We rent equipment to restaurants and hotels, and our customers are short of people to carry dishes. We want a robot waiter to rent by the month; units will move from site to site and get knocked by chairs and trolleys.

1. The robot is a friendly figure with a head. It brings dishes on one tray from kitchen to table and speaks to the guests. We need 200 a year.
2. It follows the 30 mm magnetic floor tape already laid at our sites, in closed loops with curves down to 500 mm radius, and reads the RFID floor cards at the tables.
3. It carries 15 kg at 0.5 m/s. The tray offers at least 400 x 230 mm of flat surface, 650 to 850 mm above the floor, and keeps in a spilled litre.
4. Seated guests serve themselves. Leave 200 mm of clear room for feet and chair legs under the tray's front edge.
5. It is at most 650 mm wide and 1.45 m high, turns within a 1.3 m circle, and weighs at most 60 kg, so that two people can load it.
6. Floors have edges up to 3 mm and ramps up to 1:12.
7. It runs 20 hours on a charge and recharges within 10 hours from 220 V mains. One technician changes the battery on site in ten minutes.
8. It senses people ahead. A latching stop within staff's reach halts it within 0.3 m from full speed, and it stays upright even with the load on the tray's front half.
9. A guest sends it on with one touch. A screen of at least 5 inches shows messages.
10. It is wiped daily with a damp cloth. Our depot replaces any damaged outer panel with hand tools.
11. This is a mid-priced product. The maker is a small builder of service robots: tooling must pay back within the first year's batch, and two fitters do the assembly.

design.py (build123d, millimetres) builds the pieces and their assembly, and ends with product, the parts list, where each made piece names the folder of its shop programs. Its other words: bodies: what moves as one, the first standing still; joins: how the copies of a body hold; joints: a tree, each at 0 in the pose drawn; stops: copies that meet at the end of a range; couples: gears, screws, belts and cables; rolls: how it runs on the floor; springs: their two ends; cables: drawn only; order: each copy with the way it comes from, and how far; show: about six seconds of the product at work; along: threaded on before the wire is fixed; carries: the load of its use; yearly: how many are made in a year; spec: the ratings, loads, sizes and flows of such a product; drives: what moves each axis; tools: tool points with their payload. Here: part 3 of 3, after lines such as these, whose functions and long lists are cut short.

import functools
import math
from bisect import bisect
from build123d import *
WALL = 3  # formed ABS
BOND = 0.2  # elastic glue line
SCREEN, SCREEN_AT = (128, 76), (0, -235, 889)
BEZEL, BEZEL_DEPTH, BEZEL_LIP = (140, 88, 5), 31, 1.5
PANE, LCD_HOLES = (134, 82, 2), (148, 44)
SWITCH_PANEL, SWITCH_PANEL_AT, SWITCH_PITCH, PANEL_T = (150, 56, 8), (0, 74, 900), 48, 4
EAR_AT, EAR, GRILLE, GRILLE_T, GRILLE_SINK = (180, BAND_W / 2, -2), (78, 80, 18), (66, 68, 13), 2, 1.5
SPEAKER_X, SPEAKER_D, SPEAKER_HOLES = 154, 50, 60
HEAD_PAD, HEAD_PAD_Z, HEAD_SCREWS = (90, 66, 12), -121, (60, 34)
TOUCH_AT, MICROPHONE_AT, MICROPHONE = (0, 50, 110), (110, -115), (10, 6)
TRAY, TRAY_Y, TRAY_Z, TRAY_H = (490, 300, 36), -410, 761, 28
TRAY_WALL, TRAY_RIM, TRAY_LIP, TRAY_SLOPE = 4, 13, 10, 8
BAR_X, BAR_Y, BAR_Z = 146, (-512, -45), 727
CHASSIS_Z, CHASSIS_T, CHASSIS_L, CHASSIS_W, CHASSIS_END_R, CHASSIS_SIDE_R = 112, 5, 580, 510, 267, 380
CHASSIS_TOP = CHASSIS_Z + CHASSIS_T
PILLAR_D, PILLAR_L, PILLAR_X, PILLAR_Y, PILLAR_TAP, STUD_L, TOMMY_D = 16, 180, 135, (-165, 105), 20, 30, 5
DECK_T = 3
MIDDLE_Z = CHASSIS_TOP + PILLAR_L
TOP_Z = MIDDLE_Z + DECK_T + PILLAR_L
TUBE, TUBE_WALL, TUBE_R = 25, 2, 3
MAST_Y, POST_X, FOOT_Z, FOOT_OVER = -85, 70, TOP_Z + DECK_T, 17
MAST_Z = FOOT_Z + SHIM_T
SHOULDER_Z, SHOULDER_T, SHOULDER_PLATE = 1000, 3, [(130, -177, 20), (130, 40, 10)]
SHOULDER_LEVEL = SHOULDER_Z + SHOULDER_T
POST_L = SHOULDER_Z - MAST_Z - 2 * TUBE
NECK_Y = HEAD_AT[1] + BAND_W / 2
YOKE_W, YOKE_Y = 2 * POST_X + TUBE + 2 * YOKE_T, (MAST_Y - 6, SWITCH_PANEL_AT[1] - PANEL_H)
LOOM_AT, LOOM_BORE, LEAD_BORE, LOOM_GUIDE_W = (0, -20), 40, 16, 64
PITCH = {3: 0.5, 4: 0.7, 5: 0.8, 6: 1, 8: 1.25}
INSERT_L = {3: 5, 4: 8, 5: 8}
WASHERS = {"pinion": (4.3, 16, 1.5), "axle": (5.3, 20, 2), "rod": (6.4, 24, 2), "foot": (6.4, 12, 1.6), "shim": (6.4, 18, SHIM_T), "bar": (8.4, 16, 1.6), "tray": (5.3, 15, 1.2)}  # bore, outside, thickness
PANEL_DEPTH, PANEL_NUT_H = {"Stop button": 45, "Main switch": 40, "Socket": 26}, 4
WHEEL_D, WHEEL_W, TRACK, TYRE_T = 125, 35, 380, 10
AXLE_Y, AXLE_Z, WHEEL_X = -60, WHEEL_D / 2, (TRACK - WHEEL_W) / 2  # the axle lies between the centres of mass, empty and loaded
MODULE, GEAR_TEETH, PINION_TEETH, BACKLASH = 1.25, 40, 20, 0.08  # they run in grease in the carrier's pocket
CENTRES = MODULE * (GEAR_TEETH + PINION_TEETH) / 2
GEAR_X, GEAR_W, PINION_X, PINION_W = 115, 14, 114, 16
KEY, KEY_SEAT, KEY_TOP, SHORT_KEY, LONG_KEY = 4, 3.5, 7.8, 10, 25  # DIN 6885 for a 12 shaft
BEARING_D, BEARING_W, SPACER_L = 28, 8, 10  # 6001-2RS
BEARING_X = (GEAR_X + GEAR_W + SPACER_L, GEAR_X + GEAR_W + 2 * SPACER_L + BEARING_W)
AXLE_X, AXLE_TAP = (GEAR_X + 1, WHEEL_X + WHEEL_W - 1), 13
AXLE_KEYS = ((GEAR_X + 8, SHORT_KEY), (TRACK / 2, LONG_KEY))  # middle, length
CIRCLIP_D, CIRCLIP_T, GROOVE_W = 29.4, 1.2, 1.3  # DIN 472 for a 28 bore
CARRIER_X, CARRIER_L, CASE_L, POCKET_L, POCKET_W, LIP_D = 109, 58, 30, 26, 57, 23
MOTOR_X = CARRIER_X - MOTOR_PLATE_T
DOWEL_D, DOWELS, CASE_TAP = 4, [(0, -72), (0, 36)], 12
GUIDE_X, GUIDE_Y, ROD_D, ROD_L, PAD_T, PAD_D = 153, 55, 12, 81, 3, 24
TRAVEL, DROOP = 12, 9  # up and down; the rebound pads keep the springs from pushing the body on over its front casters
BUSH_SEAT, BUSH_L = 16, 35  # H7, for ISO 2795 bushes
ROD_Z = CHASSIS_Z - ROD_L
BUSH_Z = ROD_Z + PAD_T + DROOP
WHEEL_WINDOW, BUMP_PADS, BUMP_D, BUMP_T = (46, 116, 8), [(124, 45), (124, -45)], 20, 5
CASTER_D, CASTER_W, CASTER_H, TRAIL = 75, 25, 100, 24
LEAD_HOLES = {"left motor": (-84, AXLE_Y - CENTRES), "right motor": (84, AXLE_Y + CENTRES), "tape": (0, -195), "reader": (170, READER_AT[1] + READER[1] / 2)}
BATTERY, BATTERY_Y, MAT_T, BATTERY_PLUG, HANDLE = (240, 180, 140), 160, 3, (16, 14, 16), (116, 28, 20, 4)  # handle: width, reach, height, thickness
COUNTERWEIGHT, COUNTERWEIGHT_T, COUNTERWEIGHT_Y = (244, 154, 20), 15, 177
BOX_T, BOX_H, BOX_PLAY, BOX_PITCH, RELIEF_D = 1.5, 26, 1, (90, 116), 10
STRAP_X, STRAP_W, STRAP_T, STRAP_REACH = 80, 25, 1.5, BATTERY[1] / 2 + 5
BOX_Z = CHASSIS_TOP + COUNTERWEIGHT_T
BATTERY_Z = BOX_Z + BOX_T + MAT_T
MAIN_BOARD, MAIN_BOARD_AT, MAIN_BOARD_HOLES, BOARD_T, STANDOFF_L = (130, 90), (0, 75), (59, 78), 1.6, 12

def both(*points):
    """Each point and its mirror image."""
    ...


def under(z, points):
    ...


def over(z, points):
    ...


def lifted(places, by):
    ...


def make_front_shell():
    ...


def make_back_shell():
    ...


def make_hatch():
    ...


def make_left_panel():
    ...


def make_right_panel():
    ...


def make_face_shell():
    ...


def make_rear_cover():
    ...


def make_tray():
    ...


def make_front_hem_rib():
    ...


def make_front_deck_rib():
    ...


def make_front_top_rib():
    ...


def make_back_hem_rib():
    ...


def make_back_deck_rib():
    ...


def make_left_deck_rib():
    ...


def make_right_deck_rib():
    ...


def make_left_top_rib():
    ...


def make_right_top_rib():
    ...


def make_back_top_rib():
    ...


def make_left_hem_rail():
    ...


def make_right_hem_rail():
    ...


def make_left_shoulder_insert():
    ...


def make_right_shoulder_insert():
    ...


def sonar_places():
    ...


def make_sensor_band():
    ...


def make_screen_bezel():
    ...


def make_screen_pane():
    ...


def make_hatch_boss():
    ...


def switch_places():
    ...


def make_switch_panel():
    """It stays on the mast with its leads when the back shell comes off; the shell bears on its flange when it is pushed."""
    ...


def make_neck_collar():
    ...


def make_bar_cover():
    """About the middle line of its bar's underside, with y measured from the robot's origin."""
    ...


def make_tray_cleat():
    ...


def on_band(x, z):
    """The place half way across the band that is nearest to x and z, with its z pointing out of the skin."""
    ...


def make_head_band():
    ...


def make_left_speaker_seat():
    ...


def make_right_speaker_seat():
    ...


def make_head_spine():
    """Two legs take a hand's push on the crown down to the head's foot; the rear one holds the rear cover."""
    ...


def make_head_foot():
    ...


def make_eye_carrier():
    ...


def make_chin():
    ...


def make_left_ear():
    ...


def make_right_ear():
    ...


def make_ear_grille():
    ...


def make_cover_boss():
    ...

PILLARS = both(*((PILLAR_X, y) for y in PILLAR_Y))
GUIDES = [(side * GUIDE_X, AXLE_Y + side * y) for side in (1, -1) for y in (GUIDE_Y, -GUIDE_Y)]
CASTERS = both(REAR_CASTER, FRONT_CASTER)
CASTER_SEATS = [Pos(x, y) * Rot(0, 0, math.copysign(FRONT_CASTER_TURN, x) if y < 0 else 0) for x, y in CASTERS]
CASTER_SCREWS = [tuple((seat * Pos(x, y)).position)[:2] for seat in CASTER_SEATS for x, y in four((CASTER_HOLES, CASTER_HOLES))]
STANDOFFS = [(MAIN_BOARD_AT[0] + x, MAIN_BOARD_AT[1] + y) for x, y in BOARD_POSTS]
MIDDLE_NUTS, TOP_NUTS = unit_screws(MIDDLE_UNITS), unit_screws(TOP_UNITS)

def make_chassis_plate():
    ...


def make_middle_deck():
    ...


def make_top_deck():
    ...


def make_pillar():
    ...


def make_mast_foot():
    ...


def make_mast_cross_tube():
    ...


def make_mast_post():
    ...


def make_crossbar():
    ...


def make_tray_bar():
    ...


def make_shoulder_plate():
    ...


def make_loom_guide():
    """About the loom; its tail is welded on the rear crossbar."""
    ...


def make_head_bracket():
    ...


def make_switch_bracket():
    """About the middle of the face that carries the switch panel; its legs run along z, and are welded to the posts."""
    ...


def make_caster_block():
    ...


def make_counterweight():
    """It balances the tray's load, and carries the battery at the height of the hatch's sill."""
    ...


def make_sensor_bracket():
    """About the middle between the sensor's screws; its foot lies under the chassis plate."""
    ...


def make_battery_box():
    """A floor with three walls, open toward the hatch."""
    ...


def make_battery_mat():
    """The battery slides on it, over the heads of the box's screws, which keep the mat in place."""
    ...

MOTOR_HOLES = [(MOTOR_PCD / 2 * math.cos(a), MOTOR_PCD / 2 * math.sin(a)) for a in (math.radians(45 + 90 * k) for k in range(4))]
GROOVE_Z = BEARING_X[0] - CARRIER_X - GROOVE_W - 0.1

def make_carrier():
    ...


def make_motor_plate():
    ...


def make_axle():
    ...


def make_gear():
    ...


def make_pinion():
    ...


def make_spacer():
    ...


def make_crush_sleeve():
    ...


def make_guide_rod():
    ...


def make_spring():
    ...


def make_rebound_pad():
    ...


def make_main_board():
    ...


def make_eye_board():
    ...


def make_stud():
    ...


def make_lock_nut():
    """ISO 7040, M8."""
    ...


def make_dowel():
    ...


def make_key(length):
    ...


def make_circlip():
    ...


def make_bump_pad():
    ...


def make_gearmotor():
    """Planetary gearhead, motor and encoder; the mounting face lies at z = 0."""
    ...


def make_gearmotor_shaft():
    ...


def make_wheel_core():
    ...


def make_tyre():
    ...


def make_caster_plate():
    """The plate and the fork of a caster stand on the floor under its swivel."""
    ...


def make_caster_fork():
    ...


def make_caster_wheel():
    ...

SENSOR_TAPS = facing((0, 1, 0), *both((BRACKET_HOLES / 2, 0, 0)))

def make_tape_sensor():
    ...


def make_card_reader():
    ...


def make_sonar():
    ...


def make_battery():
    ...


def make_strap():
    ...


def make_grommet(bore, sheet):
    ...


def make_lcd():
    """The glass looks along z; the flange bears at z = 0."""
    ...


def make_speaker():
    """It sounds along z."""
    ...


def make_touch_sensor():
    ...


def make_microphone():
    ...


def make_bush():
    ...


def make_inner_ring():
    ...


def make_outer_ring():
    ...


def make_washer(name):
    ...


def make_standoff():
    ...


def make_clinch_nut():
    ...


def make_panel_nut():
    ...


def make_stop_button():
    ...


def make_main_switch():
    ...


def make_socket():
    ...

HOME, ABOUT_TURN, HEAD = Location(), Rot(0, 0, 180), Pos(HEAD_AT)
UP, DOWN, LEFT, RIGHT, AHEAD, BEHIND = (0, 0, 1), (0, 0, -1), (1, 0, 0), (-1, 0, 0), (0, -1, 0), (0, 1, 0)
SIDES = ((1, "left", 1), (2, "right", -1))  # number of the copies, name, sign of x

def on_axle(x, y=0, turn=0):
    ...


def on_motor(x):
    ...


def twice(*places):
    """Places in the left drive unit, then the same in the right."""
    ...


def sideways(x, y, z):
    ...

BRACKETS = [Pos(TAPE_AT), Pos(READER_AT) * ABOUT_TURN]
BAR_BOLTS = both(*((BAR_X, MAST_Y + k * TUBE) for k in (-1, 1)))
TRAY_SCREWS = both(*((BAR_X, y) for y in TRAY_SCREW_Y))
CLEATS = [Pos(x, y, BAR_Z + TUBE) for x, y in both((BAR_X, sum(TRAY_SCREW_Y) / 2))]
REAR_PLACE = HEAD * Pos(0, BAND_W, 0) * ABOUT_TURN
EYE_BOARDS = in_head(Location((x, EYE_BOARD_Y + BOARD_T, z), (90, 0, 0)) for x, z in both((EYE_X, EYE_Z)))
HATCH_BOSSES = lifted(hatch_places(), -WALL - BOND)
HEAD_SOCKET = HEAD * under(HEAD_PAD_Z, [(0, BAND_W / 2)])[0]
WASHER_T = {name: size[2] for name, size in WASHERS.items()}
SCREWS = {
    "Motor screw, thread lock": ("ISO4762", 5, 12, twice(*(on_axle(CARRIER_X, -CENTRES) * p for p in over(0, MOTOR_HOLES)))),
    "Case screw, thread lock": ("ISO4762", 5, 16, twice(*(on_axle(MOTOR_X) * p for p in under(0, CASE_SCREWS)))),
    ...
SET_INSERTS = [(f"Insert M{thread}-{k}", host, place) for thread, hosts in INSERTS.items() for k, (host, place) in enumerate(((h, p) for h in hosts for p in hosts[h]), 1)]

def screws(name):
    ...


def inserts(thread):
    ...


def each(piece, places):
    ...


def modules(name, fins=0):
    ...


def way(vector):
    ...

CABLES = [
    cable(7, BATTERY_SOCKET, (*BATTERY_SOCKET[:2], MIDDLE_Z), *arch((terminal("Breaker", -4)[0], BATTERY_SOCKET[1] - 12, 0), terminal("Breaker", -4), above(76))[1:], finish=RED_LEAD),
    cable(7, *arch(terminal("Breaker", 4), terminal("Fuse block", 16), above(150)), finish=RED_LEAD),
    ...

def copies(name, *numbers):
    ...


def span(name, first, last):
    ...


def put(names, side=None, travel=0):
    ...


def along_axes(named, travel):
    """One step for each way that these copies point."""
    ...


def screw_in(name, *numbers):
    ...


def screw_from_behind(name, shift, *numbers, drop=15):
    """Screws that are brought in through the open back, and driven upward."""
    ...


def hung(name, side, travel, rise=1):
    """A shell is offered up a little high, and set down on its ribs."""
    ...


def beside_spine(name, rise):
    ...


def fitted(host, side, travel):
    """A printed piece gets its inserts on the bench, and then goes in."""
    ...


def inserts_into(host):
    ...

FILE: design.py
def drive_unit(k, name, sign):
    out, back, first, second = (sign, 0, 0), (-sign, 0, 0), 2 * k - 1, 2 * k
    keyed = on_motor(0).x_axis.direction
    return [
        {"group": f"{name} axle", "steps": [
            put([f"Axle-{k}"]), put([f"Inner ring-{second}", f"Outer ring-{second}"], back, 55), put([f"Spacer-{second}"], back, 50),
            put([f"Inner ring-{first}", f"Outer ring-{first}"], back, 40), put([f"Spacer-{first}"], back, 30), put([f"Short key-{first}", f"Long key-{k}"], DOWN, 10)]},
        {"group": f"{name} motor", "steps": [
            put([f"Gearmotor-{k}", f"Gearmotor shaft-{k}"]), put([f"Motor plate-{k}"], out, 35), *screw_in("Motor screw, thread lock", *range(4 * k - 3, 4 * k + 1)),
            put([f"Short key-{second}"], (0, sign * keyed.Y, keyed.Z), 10), put([f"Pinion-{k}"], out, 25), put([f"Pinion washer-{k}"], out, 10), *screw_in("Pinion screw, thread lock", k)]},
        {"group": f"{name} drive", "steps": [
            put([f"Carrier-{k}"]), put(copies("Bush", first, second), UP, 45), put(copies("Dowel", first, second), back, 15), put([f"@{name} axle"], back, 110),
            put([f"Circlip-{k}"], back, 40), put([f"Gear-{k}"], back, 30), put([f"Axle washer-{first}"], back, 15), *screw_in("Axle screw, thread lock", first),
            put([f"@{name} motor"], back, 40), *screw_in("Case screw, thread lock", *range(4 * k - 3, 4 * k + 1)),
            put([f"Wheel core-{k}", f"Tyre-{k}"], out, 45), put([f"Axle washer-{second}"], out, 10), *screw_in("Axle screw, thread lock", second)]},
        put([f"@{name} drive"], DOWN, 110)]


def side_panel(k, name, sign):
    side, inward = name.capitalize(), (-sign, 0, 0)
    return [{"group": f"{name} side", "steps": [
        put([f"{side} panel-1"]), put([f"{side} shoulder insert-1"], inward, 120), *fitted(f"{side} hem rail-1", DOWN, 30), *fitted(f"{side} deck rib-1", inward, 100), *fitted(f"{side} top rib-1", inward, 60)]},
        hung(f"@{name} side", (sign, 0, 0), 200), *screw_in("Hem screw", 2 * k + 1, 2 * k + 2),
        *screw_from_behind("Deck screw", -100 * sign, 2 * k + 1, 2 * k + 2), *screw_from_behind("Shoulder screw", -30 * sign, 6 + k)]


OVER_WHEELS = copies("Caster screw, thread lock", 5, 15)  # the front forks are swivelled square to their plates to let these in
BASE_STEPS = [
    put(["Chassis plate-1"]), put(span("Bump pad", 1, 4), DOWN, 10), put(span("Lead grommet", 1, 4), UP, 15),
    put(span("Guide rod", 1, 4), DOWN, 15), *screw_in("Rod screw, thread lock", 1, 2, 3, 4), put(span("Spring", 1, 4), DOWN, 80),
    *(step for side in SIDES for step in drive_unit(*side)),
    put(span("Rebound pad", 1, 4), DOWN, 10), put(span("Rod washer", 1, 4), DOWN, 10), *screw_in("Rod screw, thread lock", 5, 6, 7, 8),
    put(span("Pillar", 1, 4), UP, 15), *screw_in("Pillar screw, thread lock"), put(span("Caster block", 1, 4), DOWN, 15),
    *(put([f"Caster plate-{k}", f"Caster fork-{k}", f"Caster wheel-{k}"], DOWN, 20) for k in range(1, 5)),
    put([name for name in span("Caster screw, thread lock", 1, len(CASTER_SCREWS)) if name not in OVER_WHEELS], DOWN, CHASSIS_TOP), put(OVER_WHEELS, DOWN, CHASSIS_TOP),
    {"group": "tape", "steps": [put(["Sensor bracket-1"]), put(["Tape sensor-1"], AHEAD, 15), *screw_in("Sensor screw, nylon patch", 1, 2)]}, put(["@tape"], DOWN, 20),
    {"group": "reader", "steps": [put(["Sensor bracket-2"]), put(["Card reader-1"], BEHIND, 15), *screw_in("Sensor screw, nylon patch", 3, 4)]}, put(["@reader"], DOWN, 20),
    *screw_in("Bracket screw, thread lock"), put(["Counterweight-1"], UP, 20), put(["Battery box-1"], UP, 20), *screw_in("Box screw, thread lock"), put(["Battery mat-1"], UP, 35),
    put(span("Stud", 1, 4), UP, 20),
    {"group": "middle deck", "steps": [
        put(["Middle deck-1"]), put(span("Standoff", 1, 6) + span("Clinch nut", 1, 16), DOWN, 15), put(["Deck grommet-1"], UP, 15), put(["Main board-1"], UP, 15), *screw_in("Board screw"),
        put([*span("Motor driver", 1, 2), *span("Relay", 1, 2), "Breaker-1", "Fuse block-1", "Brake resistor-1", "Precharge resistor-1"], UP, 15), *screw_in("Unit screw, thread lock", *range(1, 17))]},
    put(["@middle deck"], UP, 25), put(span("Pillar", 5, 8), UP, 20),
    {"group": "top deck", "steps": [
        put(["Top deck-1"]), put(span("Clinch nut", 17, 22), DOWN, 15), put(["Deck grommet-2"], UP, 15),
        put(["Computer-1", "Converter-1", "Amplifier-1"], UP, 15), *screw_in("Unit screw, thread lock", *range(17, 23))]},
    put(["@top deck"], UP, 20),
    {"group": "mast", "steps": [  # welded in a jig, then coated
        put(["Mast cross tube-1"]), put(span("Mast foot", 1, 2), DOWN, 20), put(span("Mast post", 1, 2), UP, 20), put(["Crossbar-1"], AHEAD, 20), put(["Crossbar-2"], BEHIND, 20),
        put(["Loom guide-1"], UP, 20), put(["Switch bracket-1"], BEHIND, 40), put(["Shoulder plate-1"], UP, 20), put(["Head bracket-1"], UP, 20)]},
    put(span("Mast shim", 1, 4), UP, 10), put(["@mast"], UP, 60), put(["Deck grommet-3"], UP, 15), put(span("Crush sleeve", 1, 4), UP, 30), put(span("Foot washer", 1, 4), UP, 10), *screw_in("Mast screw, thread lock"),
    put(span("Tray bar", 1, 2), UP, 20), put(span("Crush sleeve", 5, 8), UP, 30), put(span("Bar washer", 1, 4), UP, 10), *screw_in("Bar bolt"),
    put(span("Crush sleeve", 9, 12), DOWN, 45), put(span("Bar washer", 5, 8), DOWN, 20), put(span("Lock nut", 1, 4), DOWN, 20)]
HEAD_STEPS = [
    {"group": "face", "steps": [
        put(["Face-1"]), put(["Chin-1"], (0, -1, -0.3), 30), *fitted("Eye carrier-1", BEHIND, 90), put(span("Eye board", 1, 2), BEHIND, 20), *screw_in("Eye screw")]},
    {"group": "rear cover", "steps": [put(["Rear cover-1"]), put(span("Cover boss", 1, 2), AHEAD, 70)]},
    {"group": "head", "steps": [
        put(["Head band-1"]), *fitted("Head foot-1", UP, 30), *fitted("Head spine-1", BEHIND, 110), *fitted("Left speaker seat-1", RIGHT, 30), *fitted("Right speaker seat-1", LEFT, 30),
        put(["Left ear-1"], LEFT, 25), put(["Right ear-1"], RIGHT, 25), put(["Ear grille-1"], LEFT, 10), put(["Ear grille-2"], RIGHT, 10),
        put(["Speaker-1"], RIGHT, 20), put(["Speaker-2"], LEFT, 20), *screw_in("Speaker screw"), *along_axes([("Microphone-1", on_band(*MICROPHONE_AT))], 20),
        beside_spine("Touch sensor-1", -25), put(["Head socket-1"], DOWN, 35), beside_spine("Panel nut-4", 25), put(["@face"], AHEAD, 30), *screw_in("Face screw"), put(["@rear cover"], BEHIND, 30), *screw_in("Rear cover screw")]},
    put(["@head"], UP, 60), *screw_from_behind("Head screw, thread lock", 0, 1, 2, 3, 4, drop=90)]
BODY_STEPS = [  # ribs are bonded into their shells on a jig that stands for the frame
    {"group": "switches", "steps": [put(["Switch panel-1"]), *inserts_into("Switch panel-1"), put(["Main switch-1", "Stop button-1", "Charge socket-1"], BEHIND, 55), put(span("Panel nut", 1, 3), AHEAD, 50)]},
    put(["@switches"], BEHIND, 60), *screw_in("Panel screw"),
    {"group": "screen", "steps": [put(["Screen bezel-1"]), *inserts_into("Screen bezel-1"), put(["Screen pane-1"], BEHIND, 40), put(["Screen-1"], BEHIND, 40), *screw_in("Screen screw")]},
    {"group": "front", "steps": [
        put(["Front shell-1"]), put(["Sensor band-1"], BEHIND, 100), *along_axes(zip(span("Sonar", 1, 4), sonar_places()), 40), put(["@screen"], BEHIND, 100),
        *(step for piece in ("hem", "deck", "top") for step in fitted(f"Front {piece} rib-1", BEHIND, 100))]},
    hung("@front", AHEAD, 400), *screw_in("Hem screw", 1, 2), *screw_in("Deck screw", 1, 2), *screw_in("Shoulder screw", 1, 2),
    *fitted("Neck collar-1", UP, 80), *screw_in("Shoulder screw", 3, 4, 5, 6), *(step for side in SIDES for step in side_panel(*side)), *HEAD_STEPS,
    {"group": "back", "steps": [put(["Back shell-1"]), put(["Back top rib-1"], AHEAD, 40), *fitted("Back hem rib-1", AHEAD, 100), *fitted("Back deck rib-1", AHEAD, 100),
                                *(step for boss in span("Hatch boss", 1, 4) for step in fitted(boss, AHEAD, 100))]},
    hung("@back", BEHIND, 200, rise=0.5), *screw_in("Hem screw", 7, 8), *screw_from_behind("Deck screw", 0, 7, 8, drop=110), *screw_in("Nape screw"),
    put(["Battery-1"], BEHIND, 260), {"put": span("Strap", 1, 2), "in_place": "threaded"}, put(["Hatch-1"], BEHIND, 60), *screw_in("Hatch screw"),
    put(span("Bar cover", 1, 2), AHEAD, 300),
    {"group": "tray", "steps": [put(["Tray-1"]), *fitted("Tray cleat-1", DOWN, 20), *fitted("Tray cleat-2", DOWN, 20)]}, put(["@tray"], UP, 30),
    put(span("Tray washer", 1, 4), DOWN, 10), *screw_in("Tray screw, thread lock")]


# ================================================================== lists for the product
GREY, RED, BLACK, BLACK_STEEL = "#9a9da0 paint", "#d8281c paint", "black plastic", "#303236 paint"  # the grey holds no metal flake, which would screen the touch sensor
MADE = {
    ("ABS", GREY): ["Front shell", "Tray", "Head band"],
    ("ABS", RED): ["Left panel", "Right panel", "Back shell", "Hatch", "Rear cover"],
    ("ABS", "white plastic"): ["Face"],
    ("PA12", GREY): ["Left hem rail", "Right hem rail", "Neck collar", "Chin", "Left ear", "Right ear", "Bar cover", "Screen bezel"],
    ("PA12", BLACK): ["Sensor band", "Left shoulder insert", "Right shoulder insert", "Switch panel", "Eye carrier", "Cover boss", "Hatch boss", "Tray cleat", "Head foot", "Head spine",
                      "Left speaker seat", "Right speaker seat", "Front hem rib", "Front deck rib", "Front top rib", "Back hem rib", "Back deck rib", "Back top rib", "Left deck rib", "Right deck rib", "Left top rib", "Right top rib"],
    ("acrylic", "#14171b clear"): ["Screen pane"],
    ("acrylic", BLACK): ["Ear grille"],
    ("mild steel S235", BLACK_STEEL): ["Chassis plate", "Counterweight", "Mast foot", "Mast cross tube", "Mast post", "Crossbar", "Tray bar", "Loom guide", "Shoulder plate", "Head bracket", "Switch bracket"],
    ("steel DC01", BLACK_STEEL): ["Battery box"],
    ("aluminium 5052-H32", "aluminium"): ["Middle deck", "Top deck", "Sensor bracket"],
    ("aluminium 6061-T6", "aluminium"): ["Pillar", "Carrier", "Motor plate", "Caster block"],
    ("steel C45", "blackened steel"): ["Axle", "Spacer"],
    ("free-cutting steel 11SMnPb30", "zinc steel"): ["Crush sleeve"],
    ("hardened shaft steel", "steel"): ["Guide rod"],
    ("case-hardening steel 16MnCr5", "steel"): ["Gear", "Pinion"],
    ("spring steel", "blackened steel"): ["Spring"],
    ("rubber NBR", "black rubber"): ["Rebound pad"],
    ("PP", BLACK): ["Battery mat"],
    ("FR4", "green plastic"): ["Main board", "Eye board"],
}


def thread(d, start, end, male=False, pitch=None):
    return {"male": male, "d": d, "pitch": pitch or PITCH[d], "from": way(start), "to": way(end)}


def taps(d, places, depth):
    return [thread(d, p.position, (p * Pos(0, 0, -depth)).position) for p in places]


def bought(name, material, finish, grams=None, **more):
    return {"bought": name, "material": material, "finish": finish, **({"grams": grams} if grams else {}), **more}


GEARMOTOR = "DC gear motor 24 V 60 W, 14:1, 2.1 N m, with encoder and suppression capacitors"
WHEEL, CASTER = "polyurethane drive wheel 125 x 35, bore 12 with keyway", "swivel caster 75 x 25, 100 high, 60 kg"
BARREL = [thread(22, (0, 0, 0), (0, 0, -18), True, 1)]
SHAFT_END = PINION_X - MOTOR_X + PINION_W - 1
BOUGHT = {
    **{name: {"bought": f"{standard} M{d}x{length}"} for name, (standard, d, length, _) in SCREWS.items()},
    **{f"Insert M{d}": {"bought": f"INSERT M{d}x{length}"} for d, length in INSERT_L.items()},
    "Stud": bought(f"threaded stud DIN 976 M6 x {STUD_L}", "steel", "zinc steel", threads=[thread(6, (0, 0, 0), (0, 0, -STUD_L), True)]),
    "Lock nut": {"bought": "ISO7040 M8"}, "Bar washer": {"bought": "ISO7089 M8"}, "Foot washer": {"bought": "ISO7089 M6"},
    "Dowel": {"bought": "ISO2338 4x12"}, "Standoff": {"bought": f"STANDOFF M3x{STANDOFF_L}"}, "Clinch nut": {"bought": "CLINCH M4"}, "Bump pad": {"bought": f"FOOT {BUMP_D}x{BUMP_T}"},
    "Inner ring": {"bought": "BEARING 6001"}, "Outer ring": {"bought": "BEARING 6001"},  # sealed on both sides
    **{f"{name.capitalize()} washer": bought("large washer {} x {} x {}".format(*WASHERS[name]), "mild steel S235", "zinc steel") for name in ("pinion", "axle", "rod", "tray")},
    "Short key": bought(f"parallel key DIN 6885 A 4 x 4 x {SHORT_KEY}", "steel C45", "steel"),
    "Long key": bought(f"parallel key DIN 6885 A 4 x 4 x {LONG_KEY}", "steel C45", "steel"),
    "Circlip": bought("circlip DIN 472 28 x 1.2", "spring steel", "blackened steel", flexible=True),
    "Bush": bought("oiled sintered bronze bush ISO 2795, 12 E7 x 16 r7 x 35", "sintered bronze", "bronze"),
    "Gearmotor": bought(GEARMOTOR, "steel", "#202226 paint", 1250, threads=taps(5, over(0, MOTOR_HOLES), 10)),
    "Gearmotor shaft": bought(GEARMOTOR, "steel", "steel", 45, threads=taps(4, over(SHAFT_END, [(0, 0)]), 10)),
    "Wheel core": bought(WHEEL, "aluminium", "aluminium"), "Tyre": bought(WHEEL, "TPU", "black rubber"),
    "Mast shim": bought("pack of 0.2 mm shim washers {} x {}, {} mm nominal".format(*WASHERS["shim"]), "steel", "steel"),
    "Caster plate": bought(CASTER, "steel", "zinc steel"), "Caster fork": bought(CASTER, "steel", "zinc steel"), "Caster wheel": bought(CASTER, "TPU", "grey rubber"),
    "Tape sensor": bought("magnetic tape sensor 24 V 1 W, 16 points, RS-485", "ABS", BLACK, 200, threads=taps(4, SENSOR_TAPS, 9)),
    "Card reader": bought("RFID floor card reader 24 V 1 W, RS-485", "ABS", BLACK, 120, threads=taps(4, SENSOR_TAPS, 9)),
    "Sonar": bought("ultrasonic range sensor 5 V, 2 m, in a rubber sleeve", "rubber", BLACK, 15),
    "Battery": bought("lithium iron phosphate battery 25.6 V 40 Ah with protection board, thermistor and handle", "ABS", "#1c3c78 plastic", 9500),
    "Strap": bought("hook and loop strap 25 mm", "webbing", "black fabric", 20, flexible=True),
    "Lead grommet": bought(f"cable grommet {LEAD_BORE} for 5 mm plate", "rubber", "black rubber"),
    "Deck grommet": bought(f"cable grommet {LOOM_BORE} for 3 mm plate", "rubber", "black rubber"),
    "Motor driver": bought("DC motor driver 24 V 10 A with braking", "aluminium", "#202226 paint", 160),
    "Relay": bought("changeover power relay 24 V coil, 30 A", "PA6", BLACK, 60),
    "Brake resistor": bought("aluminium-clad resistor 15 ohm 50 W", "aluminium", "brass", 35),
    "Precharge resistor": bought("aluminium-clad resistor 47 ohm 25 W", "aluminium", "brass", 15),
    "Breaker": bought("thermal circuit breaker 32 V 20 A", "PA6", BLACK, 45),
    "Fuse block": bought("blade fuse block 32 V with fuses of 15 A, 7.5 A and 3 A", "PA6", BLACK, 70),
    "Computer": bought("fanless computer 12 V 8 W with Wi-Fi and Bluetooth", "PA6", "#50545a plastic", 260),
    "Converter": bought("step-down converter 24 V to 12 V 3 A", "aluminium", "aluminium", 110),
    "Amplifier": bought("audio amplifier 12 V 2 x 3 W", "PA6", BLACK, 50),
    "Screen": bought("LCD screen 5.8 inch 12 V 3 W", "glass", "#101418 plastic", 240),
    "Stop button": bought("emergency stop button 22 mm, latching, normally closed, 24 V 3 A", "PA6", "#d01010 plastic", 45, threads=BARREL),
    "Main switch": bought("latching power switch 22 mm, 24 V 5 A", "PA6", "chrome", 35, threads=BARREL),
    "Charge socket": bought("keyed charge socket 22 mm, 3 poles, 32 V 10 A", "PA6", BLACK, 25, threads=BARREL),
    "Head socket": bought("keyed circular socket 22 mm, 12 poles, 2 A", "PA6", BLACK, 25, threads=BARREL),
    "Panel nut": bought("panel nut M22 x 1", "brass", "chrome", threads=[thread(22, (0, 0, 0), (0, 0, PANEL_NUT_H), pitch=1)]),
    "Speaker": bought("loudspeaker 50 mm, 4 ohm 3 W", "steel", BLACK, 55),
    "Touch sensor": bought("capacitive touch sensor 5 V, self-adhesive", "FR4", "copper", 8),
    "Microphone": bought("electret microphone 10 mm", "aluminium", "aluminium", 1),
}
GLUED = {
    "Front shell-1": ["Sensor band-1", "Screen bezel-1", "Front hem rib-1", "Front deck rib-1", "Front top rib-1"],
    **{f"{side} panel-1": [f"{side} {piece}-1" for piece in ("shoulder insert", "hem rail", "deck rib", "top rib")] for side in ("Left", "Right")},
    "Back shell-1": ["Back top rib-1", "Back deck rib-1", "Back hem rib-1", *span("Hatch boss", 1, 4)],
    "Screen bezel-1": ["Screen pane-1"], "Face-1": ["Chin-1", "Eye carrier-1"], "Rear cover-1": span("Cover boss", 1, 2),
    "Head band-1": ["Head foot-1", "Head spine-1", "Left speaker seat-1", "Right speaker seat-1", "Left ear-1", "Right ear-1", "Microphone-1"],
    "Head spine-1": ["Head foot-1", "Touch sensor-1"], "Left ear-1": ["Ear grille-1"], "Right ear-1": ["Ear grille-2"],
    "Tray-1": span("Tray cleat", 1, 2), "Chassis plate-1": span("Bump pad", 1, 4), **{f"Rod washer-{k}": [f"Rebound pad-{k}"] for k in range(1, 5)},
}
WELDED = {
    "Mast cross tube-1": span("Mast foot", 1, 2) + span("Mast post", 1, 2), "Shoulder plate-1": [*span("Mast post", 1, 2), "Head bracket-1"],
    **{bar: span("Mast post", 1, 2) for bar in (*span("Crossbar", 1, 2), "Switch bracket-1")}, "Loom guide-1": ["Crossbar-2"],
}
PRESSED = {
    "Middle deck-1": span("Standoff", 1, 6) + span("Clinch nut", 1, 16), "Top deck-1": span("Clinch nut", 17, 22), "Sensor band-1": span("Sonar", 1, 4),
    **{f"Carrier-{k}": [f"{name}-{j}" for name in ("Bush", "Dowel") for j in (2 * k - 1, 2 * k)] for k in (1, 2)},
    **{f"Axle-{k}": copies("Inner ring", 2 * k - 1, 2 * k) for k in (1, 2)},
}
CASTER_NAMES = ("left rear caster", "left front caster", "right rear caster", "right front caster")


def drive_bodies(k, name):
    two, four_of = (2 * k - 1, 2 * k), range(4 * k - 3, 4 * k + 1)
    one_each = lambda *names: [f"{n}-{k}" for n in names]
    return {
        f"{name} carrier": [*one_each("Carrier", "Motor plate", "Gearmotor", "Circlip"), *copies("Bush", *two), *copies("Dowel", *two), *copies("Outer ring", *two),
                            *copies("Motor screw, thread lock", *four_of), *copies("Case screw, thread lock", *four_of)],
        f"{name} wheel": [*one_each("Axle", "Gear", "Long key", "Wheel core", "Tyre"), f"Short key-{two[0]}", *copies("Inner ring", *two), *copies("Spacer", *two),
                          *copies("Axle washer", *two), *copies("Axle screw, thread lock", *two)],
        f"{name} pinion": [*one_each("Gearmotor shaft", "Pinion", "Pinion washer", "Pinion screw, thread lock"), f"Short key-{two[1]}"]}


def drive_joints(name, sign):
    return [{"name": f"{name} suspension", "type": "slide", "on": "frame", "moves": f"{name} carrier", "at": [sign * GUIDE_X, AXLE_Y, AXLE_Z], "axis": UP, "range": [-DROOP, TRAVEL]},
            {"name": f"{name} wheel", "type": "hinge", "on": f"{name} carrier", "moves": f"{name} wheel", "at": [sign * TRACK / 2, AXLE_Y, AXLE_Z], "axis": LEFT},
            {"name": f"{name} pinion", "type": "hinge", "on": f"{name} carrier", "moves": f"{name} pinion", "at": [sign * PINION_X, AXLE_Y - sign * CENTRES, AXLE_Z], "axis": LEFT}]

def caster_joints(name, x, y):
    return [{"name": f"{name} swivel", "type": "hinge", "on": "frame", "moves": f"{name} fork", "at": [x, y, CASTER_H], "axis": UP},
            {"name": f"{name} wheel", "type": "hinge", "on": f"{name} fork", "moves": f"{name} wheel", "at": [x, y + TRAIL, CASTER_D / 2], "axis": LEFT}]


if __name__ == "__main__":
    assembly = Compound(children=[
        Location((0, 0, CHASSIS_Z)) * make_chassis_plate(),  # Chassis plate-1
        *each(make_carrier(), twice(on_axle(CARRIER_X))),  # Carrier
        *each(make_motor_plate(), twice(on_axle(MOTOR_X))),  # Motor plate
        *each(make_gearmotor(), twice(on_axle(MOTOR_X, -CENTRES))),  # Gearmotor
        *each(make_gearmotor_shaft(), twice(on_motor(MOTOR_X))),  # Gearmotor shaft
        *each(make_pinion(), twice(on_motor(PINION_X))),  # Pinion
        *each(make_gear(), twice(on_axle(GEAR_X))),  # Gear
        *each(make_axle(), twice(on_axle(AXLE_X[0]))),  # Axle
        *each(make_key(SHORT_KEY), twice(on_axle(AXLE_KEYS[0][0]), on_motor(PINION_X + PINION_W / 2))),  # Short key
        *each(make_key(LONG_KEY), twice(on_axle(AXLE_KEYS[1][0]))),  # Long key
        *each(make_inner_ring(), twice(*map(on_axle, BEARING_X))),  # Inner ring
        *each(make_outer_ring(), twice(*map(on_axle, BEARING_X))),  # Outer ring
        *each(make_spacer(), twice(*(on_axle(x - SPACER_L) for x in BEARING_X))),  # Spacer
        *each(make_circlip(), twice(on_axle(CARRIER_X + GROOVE_Z + GROOVE_W - CIRCLIP_T))),  # Circlip
        *each(make_washer("pinion"), twice(on_motor(PINION_X + PINION_W))),  # Pinion washer
        *each(make_washer("axle"), twice(on_axle(GEAR_X - WASHER_T["axle"]), on_axle(WHEEL_X + WHEEL_W))),  # Axle washer
        *each(make_wheel_core(), twice(on_axle(WHEEL_X))),  # Wheel core
        *each(make_tyre(), twice(on_axle(WHEEL_X))),  # Tyre
        *each(make_dowel(), twice(*(on_axle(MOTOR_X + 1) * p for p in over(0, DOWELS)))),  # Dowel
        *each(make_bush(), over(BUSH_Z, GUIDES)),  # Bush
        *each(make_guide_rod(), over(ROD_Z, GUIDES)),  # Guide rod
        *each(make_spring(), over(BUSH_Z + BUSH_L, GUIDES)),  # Spring
        *each(make_rebound_pad(), over(ROD_Z, GUIDES)),  # Rebound pad
        *each(make_washer("rod"), under(ROD_Z, GUIDES)),  # Rod washer
        *each(make_bump_pad(), twice(*over(CHASSIS_Z, BUMP_PADS))),  # Bump pad
        *each(make_caster_block(), lifted(CASTER_SEATS, CASTER_H)),  # Caster block
        *each(make_caster_plate(), CASTER_SEATS),  # Caster plate
        *each(make_caster_fork(), over(0, CASTERS)),  # Caster fork
        *each(make_caster_wheel(), [Location((x, y + TRAIL, CASTER_D / 2), (0, 90, 0)) for x, y in CASTERS]),  # Caster wheel
        *each(make_sensor_bracket(), BRACKETS),  # Sensor bracket
        BRACKETS[0] * make_tape_sensor(),  # Tape sensor-1
        BRACKETS[1] * make_card_reader(),  # Card reader-1
        Location((0, COUNTERWEIGHT_Y, CHASSIS_TOP)) * make_counterweight(),  # Counterweight-1
        Location((0, BATTERY_Y, BOX_Z)) * make_battery_box(),  # Battery box-1
        Location((0, BATTERY_Y, BOX_Z + BOX_T)) * make_battery_mat(),  # Battery mat-1
        Location((0, BATTERY_Y, BATTERY_Z)) * make_battery(),  # Battery-1
        *each(make_strap(), over(0, both((STRAP_X, BATTERY_Y)))),  # Strap
        *each(make_grommet(LEAD_BORE, CHASSIS_T), over(CHASSIS_Z, LEAD_HOLES.values())),  # Lead grommet
        *each(make_pillar(), over(CHASSIS_TOP, PILLARS) + over(MIDDLE_Z + DECK_T, PILLARS)),  # Pillar
        *each(make_stud(), over(MIDDLE_Z + (DECK_T + STUD_L) / 2, PILLARS)),  # Stud
        Location((0, 0, MIDDLE_Z)) * make_middle_deck(),  # Middle deck-1
        Location((0, 0, TOP_Z)) * make_top_deck(),  # Top deck-1
        *each(make_grommet(LOOM_BORE, DECK_T), [Location((*LOOM_AT, z)) for z in (MIDDLE_Z, TOP_Z, BAR_Z)]),  # Deck grommet
        *each(make_standoff(), over(MIDDLE_Z, STANDOFFS)),  # Standoff
        *each(make_clinch_nut(), under(MIDDLE_Z, MIDDLE_NUTS) + under(TOP_Z, TOP_NUTS)),  # Clinch nut
        Location((*MAIN_BOARD_AT, MIDDLE_Z + STANDOFF_L)) * make_main_board(),  # Main board-1
        *modules("Motor driver", 8),  # Motor driver
        *modules("Relay"),  # Relay
        *modules("Breaker"),  # Breaker
        *modules("Fuse block"),  # Fuse block
        *modules("Brake resistor", 6),  # Brake resistor
        *modules("Precharge resistor", 6),  # Precharge resistor
        *modules("Computer", 14),  # Computer
        *modules("Converter", 8),  # Converter
        *modules("Amplifier"),  # Amplifier
        *each(make_washer("shim"), over(FOOT_Z, PILLARS)),  # Mast shim
        *each(make_mast_foot(), [Location((x, y, MAST_Z + TUBE / 2), (0, 0, 90)) for x, y in both((PILLAR_X, sum(PILLAR_Y) / 2))]),  # Mast foot
        *each(make_washer("foot"), over(MAST_Z + TUBE, PILLARS)),  # Foot washer
        Location((0, MAST_Y, MAST_Z + 1.5 * TUBE)) * make_mast_cross_tube(),  # Mast cross tube-1
        *each(make_mast_post(), [Location((x, y, SHOULDER_Z - POST_L / 2), (0, 90, 0)) for x, y in both((POST_X, MAST_Y))]),  # Mast post
        *each(make_crossbar(), [Location((0, MAST_Y + k * TUBE, BAR_Z - TUBE / 2), (180, 0, 0)) for k in (-1, 1)]),  # Crossbar
        *each(make_crush_sleeve(), over(MAST_Z + TUBE_WALL, PILLARS) + over(BAR_Z + TUBE_WALL, BAR_BOLTS) + under(BAR_Z - TUBE_WALL, BAR_BOLTS)),  # Crush sleeve
        Location((*LOOM_AT, BAR_Z)) * make_loom_guide(),  # Loom guide-1
        Location((0, 0, SHOULDER_Z)) * make_shoulder_plate(),  # Shoulder plate-1
        Location((0, NECK_Y, SHOULDER_LEVEL)) * make_head_bracket(),  # Head bracket-1
        Location((0, YOKE_Y[1], SWITCH_PANEL_AT[2]), (90, 0, 0)) * make_switch_bracket(),  # Switch bracket-1
        *each(make_tray_bar(), [Location((x, y, BAR_Z + TUBE / 2), (0, 0, 90)) for x, y in both((BAR_X, sum(BAR_Y) / 2))]),  # Tray bar
        *each(make_washer("bar"), over(BAR_Z + TUBE, BAR_BOLTS) + under(BAR_Z - TUBE, BAR_BOLTS)),  # Bar washer
        *each(make_lock_nut(), under(BAR_Z - TUBE - WASHER_T["bar"], BAR_BOLTS)),  # Lock nut
        *each(make_bar_cover(), over(BAR_Z, both((BAR_X, 0)))),  # Bar cover
        *each(make_washer("tray"), under(BAR_Z - WALL, TRAY_SCREWS)),  # Tray washer
        *each(make_tray_cleat(), CLEATS),  # Tray cleat
        Location((0, TRAY_Y, TRAY_Z)) * make_tray(),  # Tray-1
        HOME * make_front_shell(),  # Front shell-1
        HOME * make_front_hem_rib(),  # Front hem rib-1
        HOME * make_front_deck_rib(),  # Front deck rib-1
        HOME * make_front_top_rib(),  # Front top rib-1
        HOME * make_sensor_band(),  # Sensor band-1
        *each(make_sonar(), sonar_places()),  # Sonar
        HOME * make_screen_bezel(),  # Screen bezel-1
        Location(Vector(SCREEN_AT) + (0, BEZEL_LIP + BOND + PANE[2], 0), (90, 0, 0)) * make_screen_pane(),  # Screen pane-1
        Location(Vector(SCREEN_AT) + (0, BEZEL_DEPTH, 0), (90, 0, 0)) * make_lcd(),  # Screen-1
        HOME * make_left_panel(),  # Left panel-1
        HOME * make_right_panel(),  # Right panel-1
        HOME * make_left_hem_rail(),  # Left hem rail-1
        HOME * make_right_hem_rail(),  # Right hem rail-1
        HOME * make_left_deck_rib(),  # Left deck rib-1
        HOME * make_right_deck_rib(),  # Right deck rib-1
        HOME * make_left_top_rib(),  # Left top rib-1
        HOME * make_right_top_rib(),  # Right top rib-1
        HOME * make_left_shoulder_insert(),  # Left shoulder insert-1
        HOME * make_right_shoulder_insert(),  # Right shoulder insert-1
        HOME * make_back_shell(),  # Back shell-1
        HOME * make_back_hem_rib(),  # Back hem rib-1
        HOME * make_back_deck_rib(),  # Back deck rib-1
        HOME * make_back_top_rib(),  # Back top rib-1
        *each(make_hatch_boss(), HATCH_BOSSES),  # Hatch boss
        HOME * make_hatch(),  # Hatch-1
        HOME * make_switch_panel(),  # Switch panel-1
        switch_places()[0] * make_main_switch(),  # Main switch-1
        switch_places()[1] * make_stop_button(),  # Stop button-1
        switch_places()[2] * make_socket(),  # Charge socket-1
        *each(make_panel_nut(), [*lifted(switch_places(), -PANEL_T - PANEL_NUT_H), *lifted([HEAD_SOCKET], -HEAD_PAD[2] - PANEL_NUT_H)]),  # Panel nut
        HOME * make_neck_collar(),  # Neck collar-1
        HEAD * make_head_band(),  # Head band-1
        HEAD * make_head_foot(),  # Head foot-1
        HEAD * make_head_spine(),  # Head spine-1
        HEAD * make_left_speaker_seat(),  # Left speaker seat-1
        HEAD * make_right_speaker_seat(),  # Right speaker seat-1
        HEAD * make_face_shell(),  # Face-1
        HEAD * make_chin(),  # Chin-1
        HEAD * make_eye_carrier(),  # Eye carrier-1
        *each(make_eye_board(), EYE_BOARDS),  # Eye board
        HEAD * make_left_ear(),  # Left ear-1
        HEAD * make_right_ear(),  # Right ear-1
        *each(make_ear_grille(), sideways(EAR_AT[0] - GRILLE_SINK, *EAR_AT[1:])),  # Ear grille
        *each(make_speaker(), sideways(SPEAKER_X, *EAR_AT[1:])),  # Speaker
        HEAD * Pos(TOUCH_AT) * make_touch_sensor(),  # Touch sensor-1
        HEAD * on_band(*MICROPHONE_AT) * make_microphone(),  # Microphone-1
        HEAD_SOCKET * make_socket(),  # Head socket-1
        REAR_PLACE * make_rear_cover(),  # Rear cover-1
        *each(make_cover_boss(), [REAR_PLACE, REAR_PLACE * Rot(0, 180, 0)]),  # Cover boss
        *inserts(3),  # Insert M3
        *inserts(4),  # Insert M4
        *inserts(5),  # Insert M5
        *screws("Motor screw, thread lock"),  # Motor screw, thread lock
        *screws("Case screw, thread lock"),  # Case screw, thread lock
        *screws("Pinion screw, thread lock"),  # Pinion screw, thread lock
        *screws("Axle screw, thread lock"),  # Axle screw, thread lock
        *screws("Rod screw, thread lock"),  # Rod screw, thread lock
        *screws("Caster screw, thread lock"),  # Caster screw, thread lock
        *screws("Sensor screw, nylon patch"),  # Sensor screw, nylon patch
        *screws("Bracket screw, thread lock"),  # Bracket screw, thread lock
        *screws("Box screw, thread lock"),  # Box screw, thread lock
        *screws("Pillar screw, thread lock"),  # Pillar screw, thread lock
        *screws("Unit screw, thread lock"),  # Unit screw, thread lock
        *screws("Board screw"),  # Board screw
        *screws("Mast screw, thread lock"),  # Mast screw, thread lock
        *screws("Bar bolt"),  # Bar bolt
        *screws("Screen screw"),  # Screen screw
        *screws("Hem screw"),  # Hem screw
        *screws("Deck screw"),  # Deck screw
        *screws("Panel screw"),  # Panel screw
        *screws("Shoulder screw"),  # Shoulder screw
        *screws("Nape screw"),  # Nape screw
        *screws("Hatch screw"),  # Hatch screw
        *screws("Speaker screw"),  # Speaker screw
        *screws("Eye screw"),  # Eye screw
        *screws("Face screw"),  # Face screw
        *screws("Rear cover screw"),  # Rear cover screw
        *screws("Head screw, thread lock"),  # Head screw, thread lock
        *screws("Tray screw, thread lock"),  # Tray screw, thread lock
    ])

product = {
    "name": "Tape-guided restaurant waiter robot with one tray",
    "yearly": 200,
    "pieces": {**{name: {"folder": name.lower().replace(" ", "_"), "material": material, "finish": finish} for (material, finish), names in MADE.items() for name in names}, **BOUGHT},
    "bodies": {"frame": ["Chassis plate-1"], **drive_bodies(1, "left"), **drive_bodies(2, "right"),
               **{f"{name} {part}": [f"Caster {part}-{k}"] for k, name in enumerate(CASTER_NAMES, 1) for part in ("fork", "wheel")}},
    "joins": [*([name, host, kind] for kind, table in (("glue", GLUED), ("weld", WELDED), ("press", PRESSED)) for host, names in table.items() for name in names),
              *([name, host, "press"] for name, host, _ in SET_INSERTS)],
    "joints": [*(joint for _, name, sign in SIDES for joint in drive_joints(name, sign)), *(joint for name, at in zip(CASTER_NAMES, CASTERS) for joint in caster_joints(name, *at))],
    "stops": [{"joint": f"{name} suspension", "at": at, "between": [f"Carrier-{k}", f"{pad} pad-{2 * k}"]} for k, name, _ in SIDES for at, pad in ((TRAVEL, "Bump"), (-DROOP, "Rebound"))],
    "couples": [{"follows": f"{name} pinion", "drive": f"{name} wheel", "ratio": -GEAR_TEETH / PINION_TEETH, "between": [f"Pinion-{k}", f"Gear-{k}"]} for k, name, _ in SIDES],
    "springs": [{"copy": f"Spring-{k}", "from": ["frame", [x, y, CHASSIS_Z]], "to": ["left carrier" if x > 0 else "right carrier", [x, y, BUSH_Z + BUSH_L]]} for k, (x, y) in enumerate(GUIDES, 1)],
    # 3000 rpm through 14:1 and 2:1 gives 107 rpm at the wheel, or 0.7 m/s; it cruises at 0.5 m/s
    "drives": [{"joint": f"{name} wheel", "by": [f"Gearmotor-{k}", f"Gearmotor shaft-{k}"], "rated": 4, "peak": 9, "speed": 640, "brake": False} for k, name, _ in SIDES],
    "rolls": {"along": AHEAD, "wheels": [*([f"{name} wheel", f"Tyre-{k}"] for k, name, _ in SIDES), *([f"{name} wheel", f"Caster wheel-{k}"] for k, name in enumerate(CASTER_NAMES, 1))]},
    "tools": [{"on": "Tray-1", "at": [0, TRAY_Y, TRAY_Z + TRAY_WALL], "payload_kg": 15}],
    "carries": [{"on": ["Tray-1"], "newtons": 150}],
    "cables": CABLES,
    "order": BASE_STEPS + BODY_STEPS,
    "show": [{"light": True, "seconds": 0.5}, {"move": {"roll": 700}, "seconds": 2.5}, {"light": True, "seconds": 1}, {"move": {"roll": 1300}, "seconds": 2.3}],
    "spec": {"size": [None, None, 1300], "grams": 45000, "volts": 25.6, "watts": 35, "run_hours": 20},
}
